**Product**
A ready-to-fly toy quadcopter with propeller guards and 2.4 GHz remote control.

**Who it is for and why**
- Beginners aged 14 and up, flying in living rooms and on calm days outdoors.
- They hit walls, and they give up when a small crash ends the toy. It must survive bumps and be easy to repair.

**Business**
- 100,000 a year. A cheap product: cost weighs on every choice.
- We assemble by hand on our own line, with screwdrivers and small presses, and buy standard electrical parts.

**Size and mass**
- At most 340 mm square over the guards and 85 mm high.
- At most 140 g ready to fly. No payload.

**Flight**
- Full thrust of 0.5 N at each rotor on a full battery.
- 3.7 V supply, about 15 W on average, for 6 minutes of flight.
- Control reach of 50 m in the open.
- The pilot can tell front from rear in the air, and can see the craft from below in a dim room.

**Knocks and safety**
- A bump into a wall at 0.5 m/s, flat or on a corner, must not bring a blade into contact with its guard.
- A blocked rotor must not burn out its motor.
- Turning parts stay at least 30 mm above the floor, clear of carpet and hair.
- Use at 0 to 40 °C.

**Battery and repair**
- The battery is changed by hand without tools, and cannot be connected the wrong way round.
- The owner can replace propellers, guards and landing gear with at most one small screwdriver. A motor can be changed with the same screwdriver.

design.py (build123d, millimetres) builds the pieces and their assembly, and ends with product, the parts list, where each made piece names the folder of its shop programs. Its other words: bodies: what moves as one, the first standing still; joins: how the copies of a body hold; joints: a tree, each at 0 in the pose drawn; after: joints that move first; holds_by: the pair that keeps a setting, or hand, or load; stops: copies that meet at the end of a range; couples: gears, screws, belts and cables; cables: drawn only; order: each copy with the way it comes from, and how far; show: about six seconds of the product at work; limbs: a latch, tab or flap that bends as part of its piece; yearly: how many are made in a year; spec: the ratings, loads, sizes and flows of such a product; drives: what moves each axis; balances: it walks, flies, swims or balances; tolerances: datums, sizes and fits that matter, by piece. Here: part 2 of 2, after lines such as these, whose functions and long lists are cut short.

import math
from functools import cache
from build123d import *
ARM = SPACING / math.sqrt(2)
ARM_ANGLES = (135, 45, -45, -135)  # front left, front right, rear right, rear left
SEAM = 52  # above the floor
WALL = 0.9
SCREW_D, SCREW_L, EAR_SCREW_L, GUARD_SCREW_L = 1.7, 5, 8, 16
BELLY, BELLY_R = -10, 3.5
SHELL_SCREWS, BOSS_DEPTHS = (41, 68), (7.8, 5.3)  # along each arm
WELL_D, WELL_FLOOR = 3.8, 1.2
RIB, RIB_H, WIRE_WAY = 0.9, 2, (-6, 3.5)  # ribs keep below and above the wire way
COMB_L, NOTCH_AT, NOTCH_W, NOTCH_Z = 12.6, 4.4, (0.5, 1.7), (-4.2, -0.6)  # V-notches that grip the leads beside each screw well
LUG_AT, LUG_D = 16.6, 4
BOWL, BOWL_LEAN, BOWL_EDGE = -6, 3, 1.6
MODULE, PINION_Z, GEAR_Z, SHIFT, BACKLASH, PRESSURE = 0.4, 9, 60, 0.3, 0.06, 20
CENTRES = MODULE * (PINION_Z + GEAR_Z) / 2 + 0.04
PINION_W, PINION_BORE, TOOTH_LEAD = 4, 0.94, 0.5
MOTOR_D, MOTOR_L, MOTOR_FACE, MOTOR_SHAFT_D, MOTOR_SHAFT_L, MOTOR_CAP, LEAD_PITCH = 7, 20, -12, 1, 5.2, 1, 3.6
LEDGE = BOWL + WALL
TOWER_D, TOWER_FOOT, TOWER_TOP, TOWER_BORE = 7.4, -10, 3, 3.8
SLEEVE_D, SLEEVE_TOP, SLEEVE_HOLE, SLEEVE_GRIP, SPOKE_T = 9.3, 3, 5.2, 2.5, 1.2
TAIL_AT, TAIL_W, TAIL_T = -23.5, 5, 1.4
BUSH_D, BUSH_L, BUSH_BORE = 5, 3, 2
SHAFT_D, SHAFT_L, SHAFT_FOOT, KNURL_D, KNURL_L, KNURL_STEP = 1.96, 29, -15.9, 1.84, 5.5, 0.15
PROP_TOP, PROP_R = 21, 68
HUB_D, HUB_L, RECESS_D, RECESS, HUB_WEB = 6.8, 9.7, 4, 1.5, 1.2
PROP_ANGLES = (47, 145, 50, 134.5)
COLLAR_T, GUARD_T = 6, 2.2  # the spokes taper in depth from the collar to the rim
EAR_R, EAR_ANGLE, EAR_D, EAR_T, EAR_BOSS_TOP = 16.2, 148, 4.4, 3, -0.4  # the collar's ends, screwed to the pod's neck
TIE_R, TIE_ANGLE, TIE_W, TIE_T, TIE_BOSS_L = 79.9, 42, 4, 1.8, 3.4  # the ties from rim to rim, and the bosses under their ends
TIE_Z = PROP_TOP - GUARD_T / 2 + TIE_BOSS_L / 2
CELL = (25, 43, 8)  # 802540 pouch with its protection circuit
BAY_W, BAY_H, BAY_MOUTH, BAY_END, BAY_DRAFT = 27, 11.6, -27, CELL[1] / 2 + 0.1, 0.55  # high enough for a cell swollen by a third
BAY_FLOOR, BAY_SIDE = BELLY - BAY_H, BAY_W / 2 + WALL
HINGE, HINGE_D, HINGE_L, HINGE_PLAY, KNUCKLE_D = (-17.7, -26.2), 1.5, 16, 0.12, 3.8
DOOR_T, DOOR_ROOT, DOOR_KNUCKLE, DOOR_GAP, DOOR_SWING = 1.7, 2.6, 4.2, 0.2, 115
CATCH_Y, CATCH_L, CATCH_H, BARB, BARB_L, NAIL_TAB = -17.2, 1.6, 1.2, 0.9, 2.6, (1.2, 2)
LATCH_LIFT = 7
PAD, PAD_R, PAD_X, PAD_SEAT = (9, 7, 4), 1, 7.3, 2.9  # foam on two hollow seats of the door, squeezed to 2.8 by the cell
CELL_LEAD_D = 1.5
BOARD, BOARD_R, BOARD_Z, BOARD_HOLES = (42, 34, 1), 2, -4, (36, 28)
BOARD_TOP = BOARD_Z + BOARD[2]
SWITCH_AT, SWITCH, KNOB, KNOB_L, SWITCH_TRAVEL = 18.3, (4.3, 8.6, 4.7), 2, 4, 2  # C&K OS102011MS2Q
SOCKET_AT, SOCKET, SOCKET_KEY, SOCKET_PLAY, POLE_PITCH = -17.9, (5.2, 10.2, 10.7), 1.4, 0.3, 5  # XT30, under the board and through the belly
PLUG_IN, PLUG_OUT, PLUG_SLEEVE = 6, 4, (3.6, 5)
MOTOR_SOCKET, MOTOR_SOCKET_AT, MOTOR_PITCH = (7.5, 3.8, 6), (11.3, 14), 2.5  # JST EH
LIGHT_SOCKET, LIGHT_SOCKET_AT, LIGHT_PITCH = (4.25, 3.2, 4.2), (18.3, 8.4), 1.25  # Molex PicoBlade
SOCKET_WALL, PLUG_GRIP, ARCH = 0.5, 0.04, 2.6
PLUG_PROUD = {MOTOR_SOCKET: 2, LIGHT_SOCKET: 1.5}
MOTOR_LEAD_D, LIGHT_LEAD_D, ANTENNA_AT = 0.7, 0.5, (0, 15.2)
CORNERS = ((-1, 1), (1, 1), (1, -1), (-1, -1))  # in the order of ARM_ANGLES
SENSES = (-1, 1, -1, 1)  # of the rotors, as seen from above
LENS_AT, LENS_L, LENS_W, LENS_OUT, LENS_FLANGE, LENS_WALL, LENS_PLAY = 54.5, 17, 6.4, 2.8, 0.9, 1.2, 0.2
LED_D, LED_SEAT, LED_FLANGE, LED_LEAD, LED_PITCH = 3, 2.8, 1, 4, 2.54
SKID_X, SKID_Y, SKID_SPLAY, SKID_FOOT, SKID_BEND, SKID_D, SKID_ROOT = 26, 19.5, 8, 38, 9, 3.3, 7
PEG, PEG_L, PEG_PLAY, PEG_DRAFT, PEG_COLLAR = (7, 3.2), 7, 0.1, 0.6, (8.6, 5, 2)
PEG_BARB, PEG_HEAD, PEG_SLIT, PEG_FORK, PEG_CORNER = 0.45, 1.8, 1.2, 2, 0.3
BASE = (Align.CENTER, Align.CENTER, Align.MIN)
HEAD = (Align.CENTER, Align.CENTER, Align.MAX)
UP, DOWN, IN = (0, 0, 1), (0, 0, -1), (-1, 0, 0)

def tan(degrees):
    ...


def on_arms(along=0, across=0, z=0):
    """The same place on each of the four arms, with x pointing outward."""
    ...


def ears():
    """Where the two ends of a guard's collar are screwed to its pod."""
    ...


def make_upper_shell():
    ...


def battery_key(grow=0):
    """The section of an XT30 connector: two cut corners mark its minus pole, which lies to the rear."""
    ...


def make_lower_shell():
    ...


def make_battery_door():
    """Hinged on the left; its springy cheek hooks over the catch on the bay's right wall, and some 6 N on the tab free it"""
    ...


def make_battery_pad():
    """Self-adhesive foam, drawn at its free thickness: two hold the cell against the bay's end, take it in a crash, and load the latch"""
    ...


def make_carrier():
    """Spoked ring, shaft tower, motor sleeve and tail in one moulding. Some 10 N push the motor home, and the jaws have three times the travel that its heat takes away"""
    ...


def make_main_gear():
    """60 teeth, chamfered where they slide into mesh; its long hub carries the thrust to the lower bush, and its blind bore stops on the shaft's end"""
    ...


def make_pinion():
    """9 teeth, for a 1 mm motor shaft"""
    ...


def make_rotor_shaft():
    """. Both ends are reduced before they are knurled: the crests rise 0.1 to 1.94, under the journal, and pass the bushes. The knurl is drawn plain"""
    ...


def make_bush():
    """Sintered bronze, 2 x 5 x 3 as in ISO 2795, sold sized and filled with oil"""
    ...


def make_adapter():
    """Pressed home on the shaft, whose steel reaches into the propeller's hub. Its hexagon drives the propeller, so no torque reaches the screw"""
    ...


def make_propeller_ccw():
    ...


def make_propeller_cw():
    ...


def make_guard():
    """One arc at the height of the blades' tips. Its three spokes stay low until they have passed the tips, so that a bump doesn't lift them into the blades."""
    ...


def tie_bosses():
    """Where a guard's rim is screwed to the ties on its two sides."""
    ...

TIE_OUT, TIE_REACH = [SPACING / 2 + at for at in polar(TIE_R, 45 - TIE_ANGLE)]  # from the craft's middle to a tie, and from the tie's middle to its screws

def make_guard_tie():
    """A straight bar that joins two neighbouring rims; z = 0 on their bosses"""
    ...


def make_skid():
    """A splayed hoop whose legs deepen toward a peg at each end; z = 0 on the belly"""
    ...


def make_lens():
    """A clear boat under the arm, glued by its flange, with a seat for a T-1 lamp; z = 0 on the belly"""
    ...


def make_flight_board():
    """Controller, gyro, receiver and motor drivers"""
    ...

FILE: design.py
def make_screw(length=SCREW_L):
    """Pan-head tapping screw with a cross recess."""
    with BuildPart() as p:
        Cylinder(1.6, 1.4, align=BASE)
        fillet(p.edges().sort_by(Axis.Z)[-1], 0.6)
        with Locations((0, 0, 1.4)):
            for angle in (0, 90):
                Box(1.9, 0.45, 1.5, rotation=(0, 0, angle), mode=Mode.SUBTRACT)
        with BuildSketch(Plane.XZ):
            Polygon((0, 0), (SCREW_D / 2, 0), (SCREW_D / 2, 0.8 * SCREW_D - length), (0.15, -length), (0, -length), align=None)
        revolve(axis=Axis.Z)
    return p.part


def make_hinge_pin():
    """Its upper end is knurled; it is drawn plain"""
    with BuildPart() as p:
        Cylinder(HINGE_D / 2, HINGE_L, align=BASE)
        chamfer(p.edges().filter_by(GeomType.CIRCLE), 0.15)
    return p.part


def make_motor():
    """The can with its front bush and brush cap; z = 0 on its front face."""
    with BuildPart() as p:
        Cylinder(MOTOR_D / 2, MOTOR_L - MOTOR_CAP, align=BASE)
        chamfer(p.edges().sort_by(Axis.Z)[0], 0.2)
        Cylinder(MOTOR_D / 2 - 0.2, MOTOR_L, align=BASE)
        Cylinder(1.1, 0.5, align=HEAD)
        with Locations((0, 0, MOTOR_L)), PolarLocations(MOTOR_D / 2, 4, 45):
            Box(1.4, 1.2, MOTOR_CAP, align=HEAD, mode=Mode.SUBTRACT)
        Cylinder(MOTOR_SHAFT_D / 2 + 0.02, 2 * (MOTOR_L - 2 * MOTOR_CAP), mode=Mode.SUBTRACT)
    return p.part


def make_motor_shaft():
    with BuildPart() as p:
        with Locations((0, 0, -MOTOR_SHAFT_L)):
            Cylinder(MOTOR_SHAFT_D / 2, MOTOR_SHAFT_L + MOTOR_L - 2 * MOTOR_CAP - 0.1, align=BASE)
    return p.part


def make_light():
    """T-1 lamp, its flange on z = 0."""
    with BuildPart() as p:
        Cylinder(LED_D / 2, 5.2, align=BASE)
        fillet(p.edges().sort_by(Axis.Z)[-1], 1.4)
        Cylinder(1.9, LED_FLANGE, align=BASE)
        with GridLocations(LED_PITCH, 0, 2, 1):
            Box(0.5, 0.5, LED_LEAD, align=HEAD)
    return p.part


def make_battery():
    with BuildPart() as p:
        Box(*CELL, align=BASE)
        fillet(p.edges().filter_by(Axis.Y), 2)
        fillet(p.faces().filter_by(Axis.Y).edges(), 0.5)
    return p.part


def make_battery_plug(grip=PLUG_GRIP):
    """XT30: nose, grip and two sleeved terminals; z = 0 on the socket's mouth."""
    with BuildPart() as p:
        extrude(battery_key(grip / 2 - 0.7), PLUG_IN, dir=UP)
        extrude(battery_key(), PLUG_OUT, dir=DOWN)
        with Locations((0, 0, -PLUG_OUT)), GridLocations(0, POLE_PITCH, 1, 2):
            Cylinder(PLUG_SLEEVE[0] / 2, PLUG_SLEEVE[1], align=HEAD)
    return p.part


def make_battery_socket():
    with BuildPart() as p:
        extrude(battery_key(), SOCKET[2], dir=UP)
        add(make_battery_plug(0), mode=Mode.SUBTRACT)
    return p.part


def make_plug(size, grip=PLUG_GRIP):
    """A crimp housing with its polarising rib; z = 0 on the board."""
    length, width, height = size
    with BuildPart() as p:
        with Locations((0, 0, 2 * SOCKET_WALL)):
            Box(length - 2 * SOCKET_WALL + grip, width - 2 * SOCKET_WALL + grip, height + PLUG_PROUD[size] - 2 * SOCKET_WALL, align=BASE)
            with Locations((0, width / 4)):
                Box(1, width / 2, height - 2 * SOCKET_WALL, align=BASE)
    return p.part


def make_socket(size):
    with BuildPart() as p:
        Box(*size, align=BASE)
        add(make_plug(size, 0), mode=Mode.SUBTRACT)
    return p.part


def make_switch():
    """Slide switch, hanging from z = 0."""
    with BuildPart() as p:
        Box(*SWITCH, align=HEAD)
        with Locations((0, 0, 0.4 - SWITCH[2])):
            Box(KNOB + 1.1, KNOB + SWITCH_TRAVEL + 2.1, 1.1, align=BASE, mode=Mode.SUBTRACT)
            Box(KNOB + 0.1, KNOB + SWITCH_TRAVEL, 1, align=HEAD, mode=Mode.SUBTRACT)
    return p.part


def make_switch_knob():
    with BuildPart() as p:
        with Locations((0, 0, 0.45 - SWITCH[2])):
            Box(KNOB + 1, KNOB + 2, 1, align=BASE)
            Box(KNOB, KNOB, KNOB_L + 0.45, align=HEAD)
    return p.part


# Places in the product
FRAME = Pos(0, 0, SEAM)
ARMS = [FRAME * place for place in on_arms()]
PODS = [arm * Pos(ARM, 0) for arm in ARMS]
ROTORS = [Pos(pod.position) * Rot(0, 0, angle) for pod, angle in zip(PODS, PROP_ANGLES)]
MOTORS = [pod * Pos(-CENTRES, 0, MOTOR_FACE) for pod in PODS]
FLIP = Rot(180, 0, 0)
MOTOR_SOCKETS = [FRAME * Pos(x * MOTOR_SOCKET_AT[0], y * MOTOR_SOCKET_AT[1], BOARD_TOP) * Rot(0, 0, 90 - y * 90) for x, y in CORNERS]
LIGHT_SOCKETS = [FRAME * Pos(x * LIGHT_SOCKET_AT[0], y * LIGHT_SOCKET_AT[1], BOARD_TOP) * Rot(0, 0, x * 90) for x, y in CORNERS]
LIGHTS = [arm * Pos(LENS_AT, 0, BELLY + LED_SEAT + LED_FLANGE) * Rot(0, 0, 90) * FLIP for arm in ARMS]
CELL_PLACE = FRAME * Pos(0, 0, BAY_FLOOR - BAY_MOUTH * tan(BAY_DRAFT)) * Rot(BAY_DRAFT, 0, 0)
PLUG_PLACE = FRAME * Pos(SOCKET_AT, 0, BOARD_Z - SOCKET[2])
TIES = [FRAME * Rot(0, 0, angle + 45) * Pos(TIE_OUT, 0, TIE_Z) for angle in ARM_ANGLES]
DOOR_FACE = FRAME * Pos(0, BAY_MOUTH - DOOR_GAP + PAD_SEAT, BAY_FLOOR + DOOR_GAP) * Rot(BAY_DRAFT - 90, 0, 0) * Pos(0, DOOR_GAP - CELL[2] / 2)

if __name__ == "__main__":
    screw, ear_screw, guard_screw, pad = make_screw(), make_screw(EAR_SCREW_L), make_screw(GUARD_SCREW_L), make_battery_pad()
    cw, ccw, guard, tie, skid = make_propeller_cw(), make_propeller_ccw(), make_guard(), make_guard_tie(), make_skid()
    carrier, bush, shaft, gear, pinion, adapter = make_carrier(), make_bush(), make_rotor_shaft(), make_main_gear(), make_pinion(), make_adapter()
    motor, motor_shaft, lens, light = make_motor(), make_motor_shaft(), make_lens(), make_light()
    motor_socket, motor_plug, light_socket, light_plug = make_socket(MOTOR_SOCKET), make_plug(MOTOR_SOCKET), make_socket(LIGHT_SOCKET), make_plug(LIGHT_SOCKET)
    assembly = Compound(children=[
        FRAME * make_lower_shell(),  # Lower shell-1
        FRAME * make_upper_shell(),  # Upper shell-1
        FRAME * make_battery_door(),  # Battery door-1
        *[DOOR_FACE * Pos(side * PAD_X, 0) * pad for side in (-1, 1)],  # Battery pad
        FRAME * Pos(*HINGE, BAY_FLOOR - WALL) * make_hinge_pin(),  # Hinge pin-1
        *[pod * guard for pod in PODS],  # Guard
        *[place * tie for place in TIES],  # Guard tie
        *[FRAME * Rot(0, 0, angle) * Pos(SKID_X, 0, BELLY) * skid for angle in (0, 180)],  # Skid
        ROTORS[0] * Pos(0, 0, PROP_TOP) * cw,  # Orange propeller CW-1
        ROTORS[1] * Pos(0, 0, PROP_TOP) * ccw,  # Orange propeller CCW-1
        ROTORS[2] * Pos(0, 0, PROP_TOP) * cw,  # White propeller CW-1
        ROTORS[3] * Pos(0, 0, PROP_TOP) * ccw,  # White propeller CCW-1
        *[rotor * Pos(0, 0, PROP_TOP - RECESS) * screw for rotor in ROTORS],  # Propeller screw
        *[rotor * adapter for rotor in ROTORS],  # Propeller adapter
        *[pod * carrier for pod in PODS],  # Motor carrier
        *[pod * Pos(0, 0, z) * bush for z in (TOWER_FOOT, TOWER_TOP - BUSH_L) for pod in PODS],  # Bush
        *[pod * Pos(0, 0, SHAFT_FOOT) * shaft for pod in PODS],  # Rotor shaft
        *[pod * Rot(0, 0, 180 / GEAR_Z) * gear for pod in PODS],  # Main gear
        *[place * Pos(0, 0, -MOTOR_SHAFT_L) * pinion for place in MOTORS],  # Pinion
        *[place * motor for place in MOTORS[0::2]],  # Motor CW
        *[place * motor_shaft for place in MOTORS[0::2]],  # Motor shaft CW
        *[place * motor for place in MOTORS[1::2]],  # Motor CCW
        *[place * motor_shaft for place in MOTORS[1::2]],  # Motor shaft CCW
        *[arm * Pos(LENS_AT, 0, BELLY) * lens for arm in ARMS],  # Lens
        *[place * light for place in LIGHTS],  # Light
        FRAME * Pos(0, 0, BOARD_Z) * make_flight_board(),  # Flight board-1
        FRAME * Pos(SWITCH_AT, 0, BOARD_Z) * make_switch(),  # Power switch-1
        FRAME * Pos(SWITCH_AT, -SWITCH_TRAVEL / 2, BOARD_Z) * make_switch_knob(),  # Switch knob-1
        *[place * motor_socket for place in MOTOR_SOCKETS],  # Motor socket
        *[place * motor_plug for place in MOTOR_SOCKETS],  # Motor plug
        *[place * light_socket for place in LIGHT_SOCKETS],  # Light socket
        *[place * light_plug for place in LIGHT_SOCKETS],  # Light plug
        CELL_PLACE * make_battery(),  # Battery-1
        PLUG_PLACE * make_battery_plug(),  # Battery plug-1
        PLUG_PLACE * make_battery_socket(),  # Battery socket-1
        *[pod * Pos(TAIL_AT, 0, LEDGE + TAIL_T) * screw for pod in PODS],  # Carrier screw
        *[FRAME * Pos(x * BOARD_HOLES[0] / 2, y * BOARD_HOLES[1] / 2, BOARD_TOP) * screw for x, y in CORNERS],  # Board screw
        *[arm * Pos(along, 0, -WELL_FLOOR) * FLIP * screw for along in SHELL_SCREWS for arm in ARMS],  # Shell screw
        *[pod * Pos(LUG_AT, 0, BOWL - COLLAR_T) * FLIP * guard_screw for pod in PODS],  # Guard screw
        *[pod * Pos(*ear, BOWL - EAR_T) * FLIP * ear_screw for pod in PODS for ear in ears()],  # Collar screw
        *[pod * Pos(*boss, TIE_Z + TIE_T) * screw for pod in PODS for boss in tie_bosses()],  # Tie screw
    ])

FOUR = (1, 2, 3, 4)
PROPELLERS = ("Orange propeller CW-1", "Orange propeller CCW-1", "White propeller CW-1", "White propeller CCW-1")
# Motors are named as seen from the shaft's end, which points down. The view from above and the mesh each reverse that, so a CW motor turns a CW propeller.
CANS = ("Motor CW-1", "Motor CCW-1", "Motor CW-2", "Motor CCW-2")
SPINDLES = ("Motor shaft CW-1", "Motor shaft CCW-1", "Motor shaft CW-2", "Motor shaft CCW-2")
RED, ORANGE, WHITE = "#d02a08 plastic", "#e8741c plastic", "#ece8ec plastic"
MOTOR_NAME = "coreless brushed DC motor 720, 7 x 20 mm, 3.7 V 4.8 W, 50000 rpm, "
CW_NAME = MOTOR_NAME + "clockwise seen from the shaft end, red (plus) and blue leads"
CCW_NAME = MOTOR_NAME + "anticlockwise seen from the shaft end, white (plus) and black leads"
SWITCH_NAME = "slide switch C&K OS102011MS2Q, 12 V 0.1 A"
SCREW_NAME = f"TAPPING {SCREW_D}x{SCREW_L}"


def copies(name, count=4):
    return [f"{name}-{n}" for n in range(1, count + 1)]


def way(place, *points):
    """Points of a lead, each with its direction, from the coordinates of a place into the product's."""
    return [["airframe", list((place * Pos(at)).position), list(((place * Pos(toward)).position - place.position).normalized())] for at, toward in points]


def into_plug(socket, size, pitch, arm, side):
    """A lead's arch from the root of its arm down into its plug."""
    top = size[2] + PLUG_PROUD[size]
    pole = max((socket * Pos(k * pitch / 2, 0, top) for k in (-1, 1)), key=lambda p: side * (arm.inverse() * p).position.Y)
    x, y, z = (arm.inverse() * pole).position
    return way(arm, ((x + ARCH, y, z + ARCH), IN), ((x, y, z), DOWN))


def motor_lead(k, side):
    """Side 1 is plus. It lies in the notches of both combs, over the light's lead."""
    axis, top, across, bend = ARM - CENTRES, MOTOR_FACE + MOTOR_L, side * LEAD_PITCH / 2, 3 * MOTOR_LEAD_D
    notches = [((along + past, side * NOTCH_AT, NOTCH_Z[0] + LIGHT_LEAD_D + MOTOR_LEAD_D), IN) for along in SHELL_SCREWS[::-1] for past in (RIB, -RIB)]
    return way(ARMS[k], ((axis, across, top), UP), ((axis - bend, across, top + bend), IN), ((axis - 2 * bend, across, top), DOWN), ((axis - 2 * bend, across, top - 2.8), DOWN),
               ((axis - 3 * bend, across, top - 2.8 - bend), IN), *notches) + into_plug(MOTOR_SOCKETS[k], MOTOR_SOCKET, MOTOR_PITCH, ARMS[k], side)


def light_lead(k, side):
    """Side -1 is the anode, and ends on pad 1 of its socket."""
    tip = BELLY + LED_SEAT + LED_FLANGE + LED_LEAD
    notch = [((SHELL_SCREWS[0] + past, side * NOTCH_AT, NOTCH_Z[0] + LIGHT_LEAD_D), IN) for past in (RIB, -RIB)]
    over_peg = ((SHELL_SCREWS[0] - PEG[0], side * NOTCH_AT, BELLY + PEG_L + PEG_HEAD + 1), (-1, 0, 0.6))
    return way(ARMS[k], ((LENS_AT, side * LED_PITCH / 2, tip), UP), ((LENS_AT - 2, side * 1.6, tip + 1.8), (-1, side * 0.3, 0)), *notch, over_peg) + into_plug(LIGHT_SOCKETS[k], LIGHT_SOCKET, LIGHT_PITCH, ARMS[k], side)


def cell_lead(side):
    """Side 1 is plus. Between the pads, down through the thumb notch and under the bay to its plug: some 50 mm."""
    x, pole, bend = side * CELL_LEAD_D * 0.6, side * POLE_PITCH / 2, 3 * CELL_LEAD_D
    rear, middle, end = -CELL[1] / 2, BAY_FLOOR + CELL[2] / 2, BOARD_Z - SOCKET[2] - PLUG_OUT - PLUG_SLEEVE[1]
    low = ((x + SOCKET_AT) / 2, (rear - bend + pole) / 2, end - 2 * bend)
    return way(FRAME, ((x, rear, middle), (0, -1, 0)), ((x, rear - bend, middle - bend), DOWN), (low, (SOCKET_AT - x, pole - rear + bend, 0)), ((SOCKET_AT, pole, end), UP))


def drive_unit(k):
    """One rotor drive, built aside. The gear slides into mesh under no force, after the motor is home; the adapter is pressed on against the shaft's other end."""
    n = k + 1
    return [{"group": f"spindle {n}", "steps": [{"put": [f"Rotor shaft-{n}"]}, {"put": [f"Main gear-{n}"], "from": DOWN, "travel": 10}]},
            {"group": f"motor {n}", "steps": [{"put": [CANS[k], SPINDLES[k]]}, {"put": [f"Pinion-{n}"], "from": DOWN, "travel": 8}]},
            {"group": f"drive {n}", "steps": [
                {"put": [f"Motor carrier-{n}"]}, {"put": [f"Bush-{n}"], "from": DOWN, "travel": 8}, {"put": [f"Bush-{n + 4}"], "from": UP, "travel": 8},
                {"put": [f"@motor {n}"], "from": UP, "travel": 25}, {"put": [f"@spindle {n}"], "from": DOWN, "travel": 30},
                {"put": [f"Propeller adapter-{n}"], "from": UP, "travel": 14}]}]


product = {
    "name": "H010 toy quadcopter drone with propeller guards",
    "yearly": 100000,
    "pieces": {
        "Lower shell": {"folder": "lower_shell", "material": "ABS", "finish": RED},
        "Upper shell": {"folder": "upper_shell", "material": "ABS", "finish": RED},
        "Battery door": {"folder": "battery_door", "material": "ABS", "finish": RED},
        "Battery pad": {"folder": "battery_pad", "material": "foam", "finish": "black foam"},
        "Guard": {"folder": "guard", "material": "PP", "finish": ORANGE},
        "Guard tie": {"folder": "guard_tie", "material": "PP", "finish": ORANGE},
        "Skid": {"folder": "skid", "material": "PP", "finish": ORANGE},
        "Orange propeller CW": {"folder": "propeller_cw", "material": "PP", "finish": ORANGE},
        "Orange propeller CCW": {"folder": "propeller_ccw", "material": "PP", "finish": ORANGE},
        "White propeller CW": {"folder": "propeller_cw", "material": "PP", "finish": WHITE},
        "White propeller CCW": {"folder": "propeller_ccw", "material": "PP", "finish": WHITE},
        "Propeller adapter": {"folder": "adapter", "material": "acetal (POM)", "finish": WHITE},
        "Motor carrier": {"folder": "carrier", "material": "acetal (POM)", "finish": "black plastic"},
        "Rotor shaft": {"folder": "rotor_shaft", "material": "stainless steel 304", "finish": "stainless steel"},
        "Main gear": {"folder": "main_gear", "material": "acetal (POM)", "finish": WHITE},
        "Pinion": {"folder": "pinion", "material": "PA6", "finish": WHITE},
        "Lens": {"folder": "lens", "material": "PC", "finish": "clear"},
        "Flight board": {"folder": "flight_board", "material": "FR4", "finish": "green plastic"},
        "Motor CCW": {"bought": CCW_NAME, "material": "steel", "finish": "nickel", "grams": 3.1},
        "Motor shaft CCW": {"bought": CCW_NAME, "material": "steel", "finish": "steel", "grams": 0.14},
        "Motor CW": {"bought": CW_NAME, "material": "steel", "finish": "nickel", "grams": 3.1},
        "Motor shaft CW": {"bought": CW_NAME, "material": "steel", "finish": "steel", "grams": 0.14},
        "Bush": {"bought": f"oil-impregnated sintered bronze bush ISO 2795, {BUSH_BORE} x {BUSH_D} x {BUSH_L}, sized", "material": "sintered bronze", "finish": "bronze"},
        "Light": {"bought": "LED 3", "finish": "clear", "grams": 0.1},
        "Power switch": {"bought": SWITCH_NAME, "material": "steel", "finish": "nickel", "grams": 0.4},
        "Switch knob": {"bought": SWITCH_NAME, "material": "PA6", "finish": "black plastic", "grams": 0.03},
        "Motor socket": {"bought": "JST B2B-EH-A header, 2 poles, 3 A", "material": "PA6", "finish": WHITE, "grams": 0.14},
        "Motor plug": {"bought": "JST EHR-2 plug, 2 poles, 3 A", "material": "PA6", "finish": WHITE, "grams": 0.1},
        "Light socket": {"bought": "Molex PicoBlade 53047-0210 header, 2 poles, 1 A", "material": "PA6", "finish": WHITE, "grams": 0.05},
        "Light plug": {"bought": "Molex PicoBlade 51021-0200 plug, 2 poles, 1 A", "material": "PA6", "finish": WHITE, "grams": 0.03},
        "Battery": {"bought": "LiPo pouch battery 802540, 3.7 V 0.5 Ah 25C, with protection circuit and thermistor", "finish": "aluminium", "grams": 14},
        "Battery plug": {"bought": "XT30U-F polarised plug, 2 poles, 15 A", "material": "PA6", "finish": "yellow plastic", "grams": 0.8},
        "Battery socket": {"bought": "XT30UPB-M polarised board socket, 2 poles, 15 A", "material": "PA6", "finish": "yellow plastic", "grams": 0.7},
        "Hinge pin": {"bought": f"knurled steel hinge pin {HINGE_D} x {HINGE_L}", "material": "steel", "finish": "zinc steel"},
        "Propeller screw": {"bought": SCREW_NAME},
        "Carrier screw": {"bought": SCREW_NAME},
        "Board screw": {"bought": SCREW_NAME},
        "Shell screw": {"bought": SCREW_NAME},
        "Guard screw": {"bought": f"TAPPING {SCREW_D}x{GUARD_SCREW_L}"},
        "Collar screw": {"bought": f"TAPPING {SCREW_D}x{EAR_SCREW_L}"},
        "Tie screw": {"bought": SCREW_NAME},
    },
    "bodies": {
        "airframe": ["Lower shell-1"],
        **{f"rotor {n}": [PROPELLERS[n - 1], f"Propeller screw-{n}", f"Propeller adapter-{n}", f"Rotor shaft-{n}", f"Main gear-{n}"] for n in FOUR},
        **{f"motor {n}": [SPINDLES[n - 1], f"Pinion-{n}"] for n in FOUR},
        "door": ["Battery door-1", *copies("Battery pad", 2)],
        "knob": ["Switch knob-1"],
    },
    "joins": [
        *[join for n in FOUR for join in (
            [f"Bush-{n}", f"Motor carrier-{n}", "press"], [f"Bush-{n + 4}", f"Motor carrier-{n}", "press"], [CANS[n - 1], f"Motor carrier-{n}", "press"],
            [f"Pinion-{n}", SPINDLES[n - 1], "press"], [f"Main gear-{n}", f"Rotor shaft-{n}", "press"], [f"Propeller adapter-{n}", f"Rotor shaft-{n}", "press"],
            [f"Lens-{n}", "Lower shell-1", "glue"], [f"Light-{n}", f"Lens-{n}", "glue"],
            [f"Motor socket-{n}", "Flight board-1", "solder"], [f"Light socket-{n}", "Flight board-1", "solder"],
            [f"Motor plug-{n}", f"Motor socket-{n}", "press"], [f"Light plug-{n}", f"Light socket-{n}", "press"])],  # friction locks that a hand undoes
        *[[name, "Lower shell-1", "snap"] for name in copies("Skid", 2)], ["Hinge pin-1", "Lower shell-1", "press"],
        *[[name, "Battery door-1", "glue"] for name in copies("Battery pad", 2)],
        ["Power switch-1", "Flight board-1", "solder"], ["Battery socket-1", "Flight board-1", "solder"], ["Battery plug-1", "Battery socket-1", "press"],  # its contact springs hold the plug
    ],
    "joints": [
        *[{"name": f"rotor {n}", "type": "hinge", "on": "airframe", "moves": f"rotor {n}", "at": list(PODS[n - 1].position), "axis": UP} for n in FOUR],
        *[{"name": f"motor {n}", "type": "hinge", "on": "airframe", "moves": f"motor {n}", "at": list(MOTORS[n - 1].position), "axis": UP} for n in FOUR],
        {"name": "door", "type": "hinge", "on": "airframe", "moves": "door", "at": [*HINGE, SEAM + BELLY - BAY_H / 2], "axis": DOWN, "range": [0, DOOR_SWING],
         "after": {"latch": LATCH_LIFT}, "holds_by": ["Battery door-1", "Lower shell-1"]},
        {"name": "power switch", "type": "slide", "on": "airframe", "moves": "knob", "at": [SWITCH_AT, 0, SEAM + BOARD_Z - SWITCH[2]], "axis": [0, 1, 0],
         "range": [0, SWITCH_TRAVEL], "holds_by": ["Switch knob-1", "Power switch-1"]},
    ],
    "limbs": [{"name": "latch", "of": "Battery door-1", "box": [[BAY_SIDE, BAY_MOUTH + 0.7, BAY_FLOOR], [BAY_W, 0, BELLY]],
               "at": [BAY_SIDE + CATCH_H + DOOR_GAP + DOOR_T / 2, BAY_MOUTH, BELLY - BAY_H / 2], "axis": DOWN, "range": [0, LATCH_LIFT]}],
    "stops": [{"joint": "door", "at": DOOR_SWING, "between": ["Battery door-1", "Lower shell-1"]},
              *[{"joint": "power switch", "at": at, "between": ["Switch knob-1", "Power switch-1"]} for at in (0, SWITCH_TRAVEL)]],
    "couples": [{"follows": f"motor {n}", "drive": f"rotor {n}", "ratio": -GEAR_Z / PINION_Z, "between": [f"Pinion-{n}", f"Main gear-{n}"]} for n in FOUR],
    # Rated: 0.85 mN m at 38000 rpm and 1.3 A, through 9:60 at 90%: 5 mN m at 5700 rpm. Peak: 12 mN m at the controller's limit of 3 A.
    # With its propeller: 0.32 N in hover at 4200 rpm, 4 mN m and 1.15 A; for short climbs on a full cell 0.5 N at 5200 rpm, 6.3 mN m and 1.7 A.
    "drives": [{"joint": f"rotor {n}", "by": [CANS[n - 1], SPINDLES[n - 1]], "rated": 0.005, "peak": 0.012, "speed": 5700 * 6, "brake": False} for n in FOUR],
    "balances": True,
    # Rails: BAT, 3.7 V (4.2 V full) from the cell (12.5 A): 4.6 A in hover, 7 A at full throttle and 12 A as all four run up,
    #     through two thin-walled leads of AWG 20 and the XT30 plug (15 A) to J9.
    #   VM, the same behind the high-side MOSFETs Q6 and Q7, which the slide switch SW1 turns on; it feeds motors, lights and regulator.
    #   +2V8, 40 mA from the regulator U4, for the controller U1, the gyro U2 and the receiver U3.
    # The pack's own protection circuit reads its thermistor, and cuts off a short circuit, a flat cell or a hot one.
    # Motors 1 to 4, 1.7 A at full throttle and 3 A at peak: low-side MOSFETs Q1 to Q4, sockets J1 to J4 (3 A, plus on pad 1), two AWG 26 leads along each arm.
    #   In a pause of 0.1 ms every 10 ms the controller reads each drain through a divider, R31 to R34 over R13 to R16: the cell's voltage less the motor's own.
    #   That over the winding's 0.68 ohm, times the duty, is the mean current, which it holds to 3 A: 55% duty at a standstill, full duty from 23000 rpm.
    #   A motor whose own voltage stays for 0.3 s under a fifth of what its duty gives it is blocked: all four stop, after 3.3 J in the winding at most, until the throttle has been at zero.
    # Lights 1 to 4, 10 mA each: MOSFET Q5, sockets J5 to J8 (anode on pad 1), two AWG 32 leads along each arm. Antenna: a quarter-wave wire in J10.
    # No brakes, encoders or stop button: the controller also cuts the motors at zero throttle or without a signal.
    "cables": [
        *[{"d": MOTOR_LEAD_D, "finish": f"{colour} plastic", "through": motor_lead(k, side)}
          for k in range(4) for side, colour in zip((1, -1), ("red", "blue") if SENSES[k] < 0 else ("white", "black"))],
        *[{"d": LIGHT_LEAD_D, "finish": f"{colour} plastic", "through": light_lead(k, side)} for k in range(4) for side, colour in ((-1, "red"), (1, "black"))],
        *[{"d": CELL_LEAD_D, "finish": f"{colour} plastic", "through": cell_lead(side)} for side, colour in ((1, "red"), (-1, "black"))],
        {"d": 0.6, "finish": "black plastic", "through": way(FRAME, ((*ANTENNA_AT, BOARD_TOP), UP), ((0, ANTENNA_AT[1] + 2, -1), (0, 1, 0)), ((5, 22, -2), (1, 0.1, -0.1)), ((22, 27.8, -3), (1, 0.8, 0)))},
    ],
    "tolerances": {  # the carrier's three seats and the pinion's bore are formed by ground pins, and gauged
        "Motor carrier": {"features": [*[{"at": [0, 0, z], "size": [-0.04, 0.04]} for z in (TOWER_FOOT + BUSH_L / 2, TOWER_TOP - BUSH_L / 2)],
                                       {"at": [-CENTRES, 0, MOTOR_FACE + SLEEVE_GRIP / 2], "size": [-0.045, 0.045]}]},
        "Pinion": {"features": [{"at": [0, 0, PINION_W / 2], "size": [-0.03, 0.03]}]},
    },
    "order": [
        *[step for k in range(4) for step in drive_unit(k)],
        {"group": "board", "steps": [{"put": ["Flight board-1"]}, {"put": copies("Motor socket") + copies("Light socket"), "from": UP, "travel": 10},
                                     {"put": ["Power switch-1", "Switch knob-1"], "from": DOWN, "travel": 10}, {"put": ["Battery socket-1"], "from": DOWN, "travel": 10}]},
        {"group": "door", "steps": [{"put": ["Battery door-1"]}, {"put": copies("Battery pad", 2), "from": [0, 1, 0], "travel": 15}]},
        {"put": ["Lower shell-1"]},
        {"put": copies("Lens"), "from": UP, "travel": 20},
        {"put": copies("Light"), "from": UP, "travel": 20},
        *[{"put": [f"@drive {n}"], "from": UP, "travel": 30} for n in FOUR],
        {"put": copies("Carrier screw"), "from": UP, "travel": 30},
        {"put": ["@board"], "from": UP, "travel": 25},
        {"put": copies("Board screw"), "from": UP, "travel": 20},
        {"put": copies("Motor plug") + copies("Light plug"), "from": UP, "travel": 15},  # the leads are then pressed into their notches
        # The user slides the battery in through the open door, shuts it, and plugs in from below
        {"put": ["Battery-1"], "from": [0, -1, -tan(BAY_DRAFT)], "travel": 60},
        {"put": ["@door"], "path": [[BARB + 0.05, 0, 0], [0, -25, 0]]},
        {"put": ["Hinge pin-1"], "from": UP, "travel": 25},
        {"put": ["Upper shell-1"], "from": UP, "travel": 30},
        {"put": copies("Shell screw", 8), "from": DOWN, "travel": 25},
        {"put": copies("Guard"), "from": DOWN, "travel": 45},
        {"put": copies("Guard screw") + copies("Collar screw", 8), "from": DOWN, "travel": 25},
        {"put": copies("Guard tie"), "from": UP, "travel": 20},
        {"put": copies("Tie screw", 8), "from": UP, "travel": 15},
        {"put": copies("Skid", 2), "from": DOWN, "travel": 20},
        {"put": list(PROPELLERS), "from": UP, "travel": 20},  # each on an arm with as many pips as it has
        {"put": copies("Propeller screw"), "from": UP, "travel": 15},
        {"put": ["Battery plug-1"], "from": DOWN, "travel": 15},
    ],
    "show": [
        {"move": {"power switch": SWITCH_TRAVEL}, "seconds": 0.5},
        {"light": True, "seconds": 0.5},
        {"move": {f"rotor {n}": 360 * SENSES[n - 1] for n in FOUR}, "seconds": 1.5, "steady": True},
        {"move": {f"rotor {n}": 2520 * SENSES[n - 1] for n in FOUR}, "seconds": 3.5, "steady": True},
    ],
    "spec": {"size": [305, 305, 77], "grams": 131, "volts": 3.7, "watts": 15, "run_hours": 0.1,
             "loads": [{"on": name, "newtons": 0.5, "way": UP} for name in copies("Propeller adapter")]},  # full thrust
}
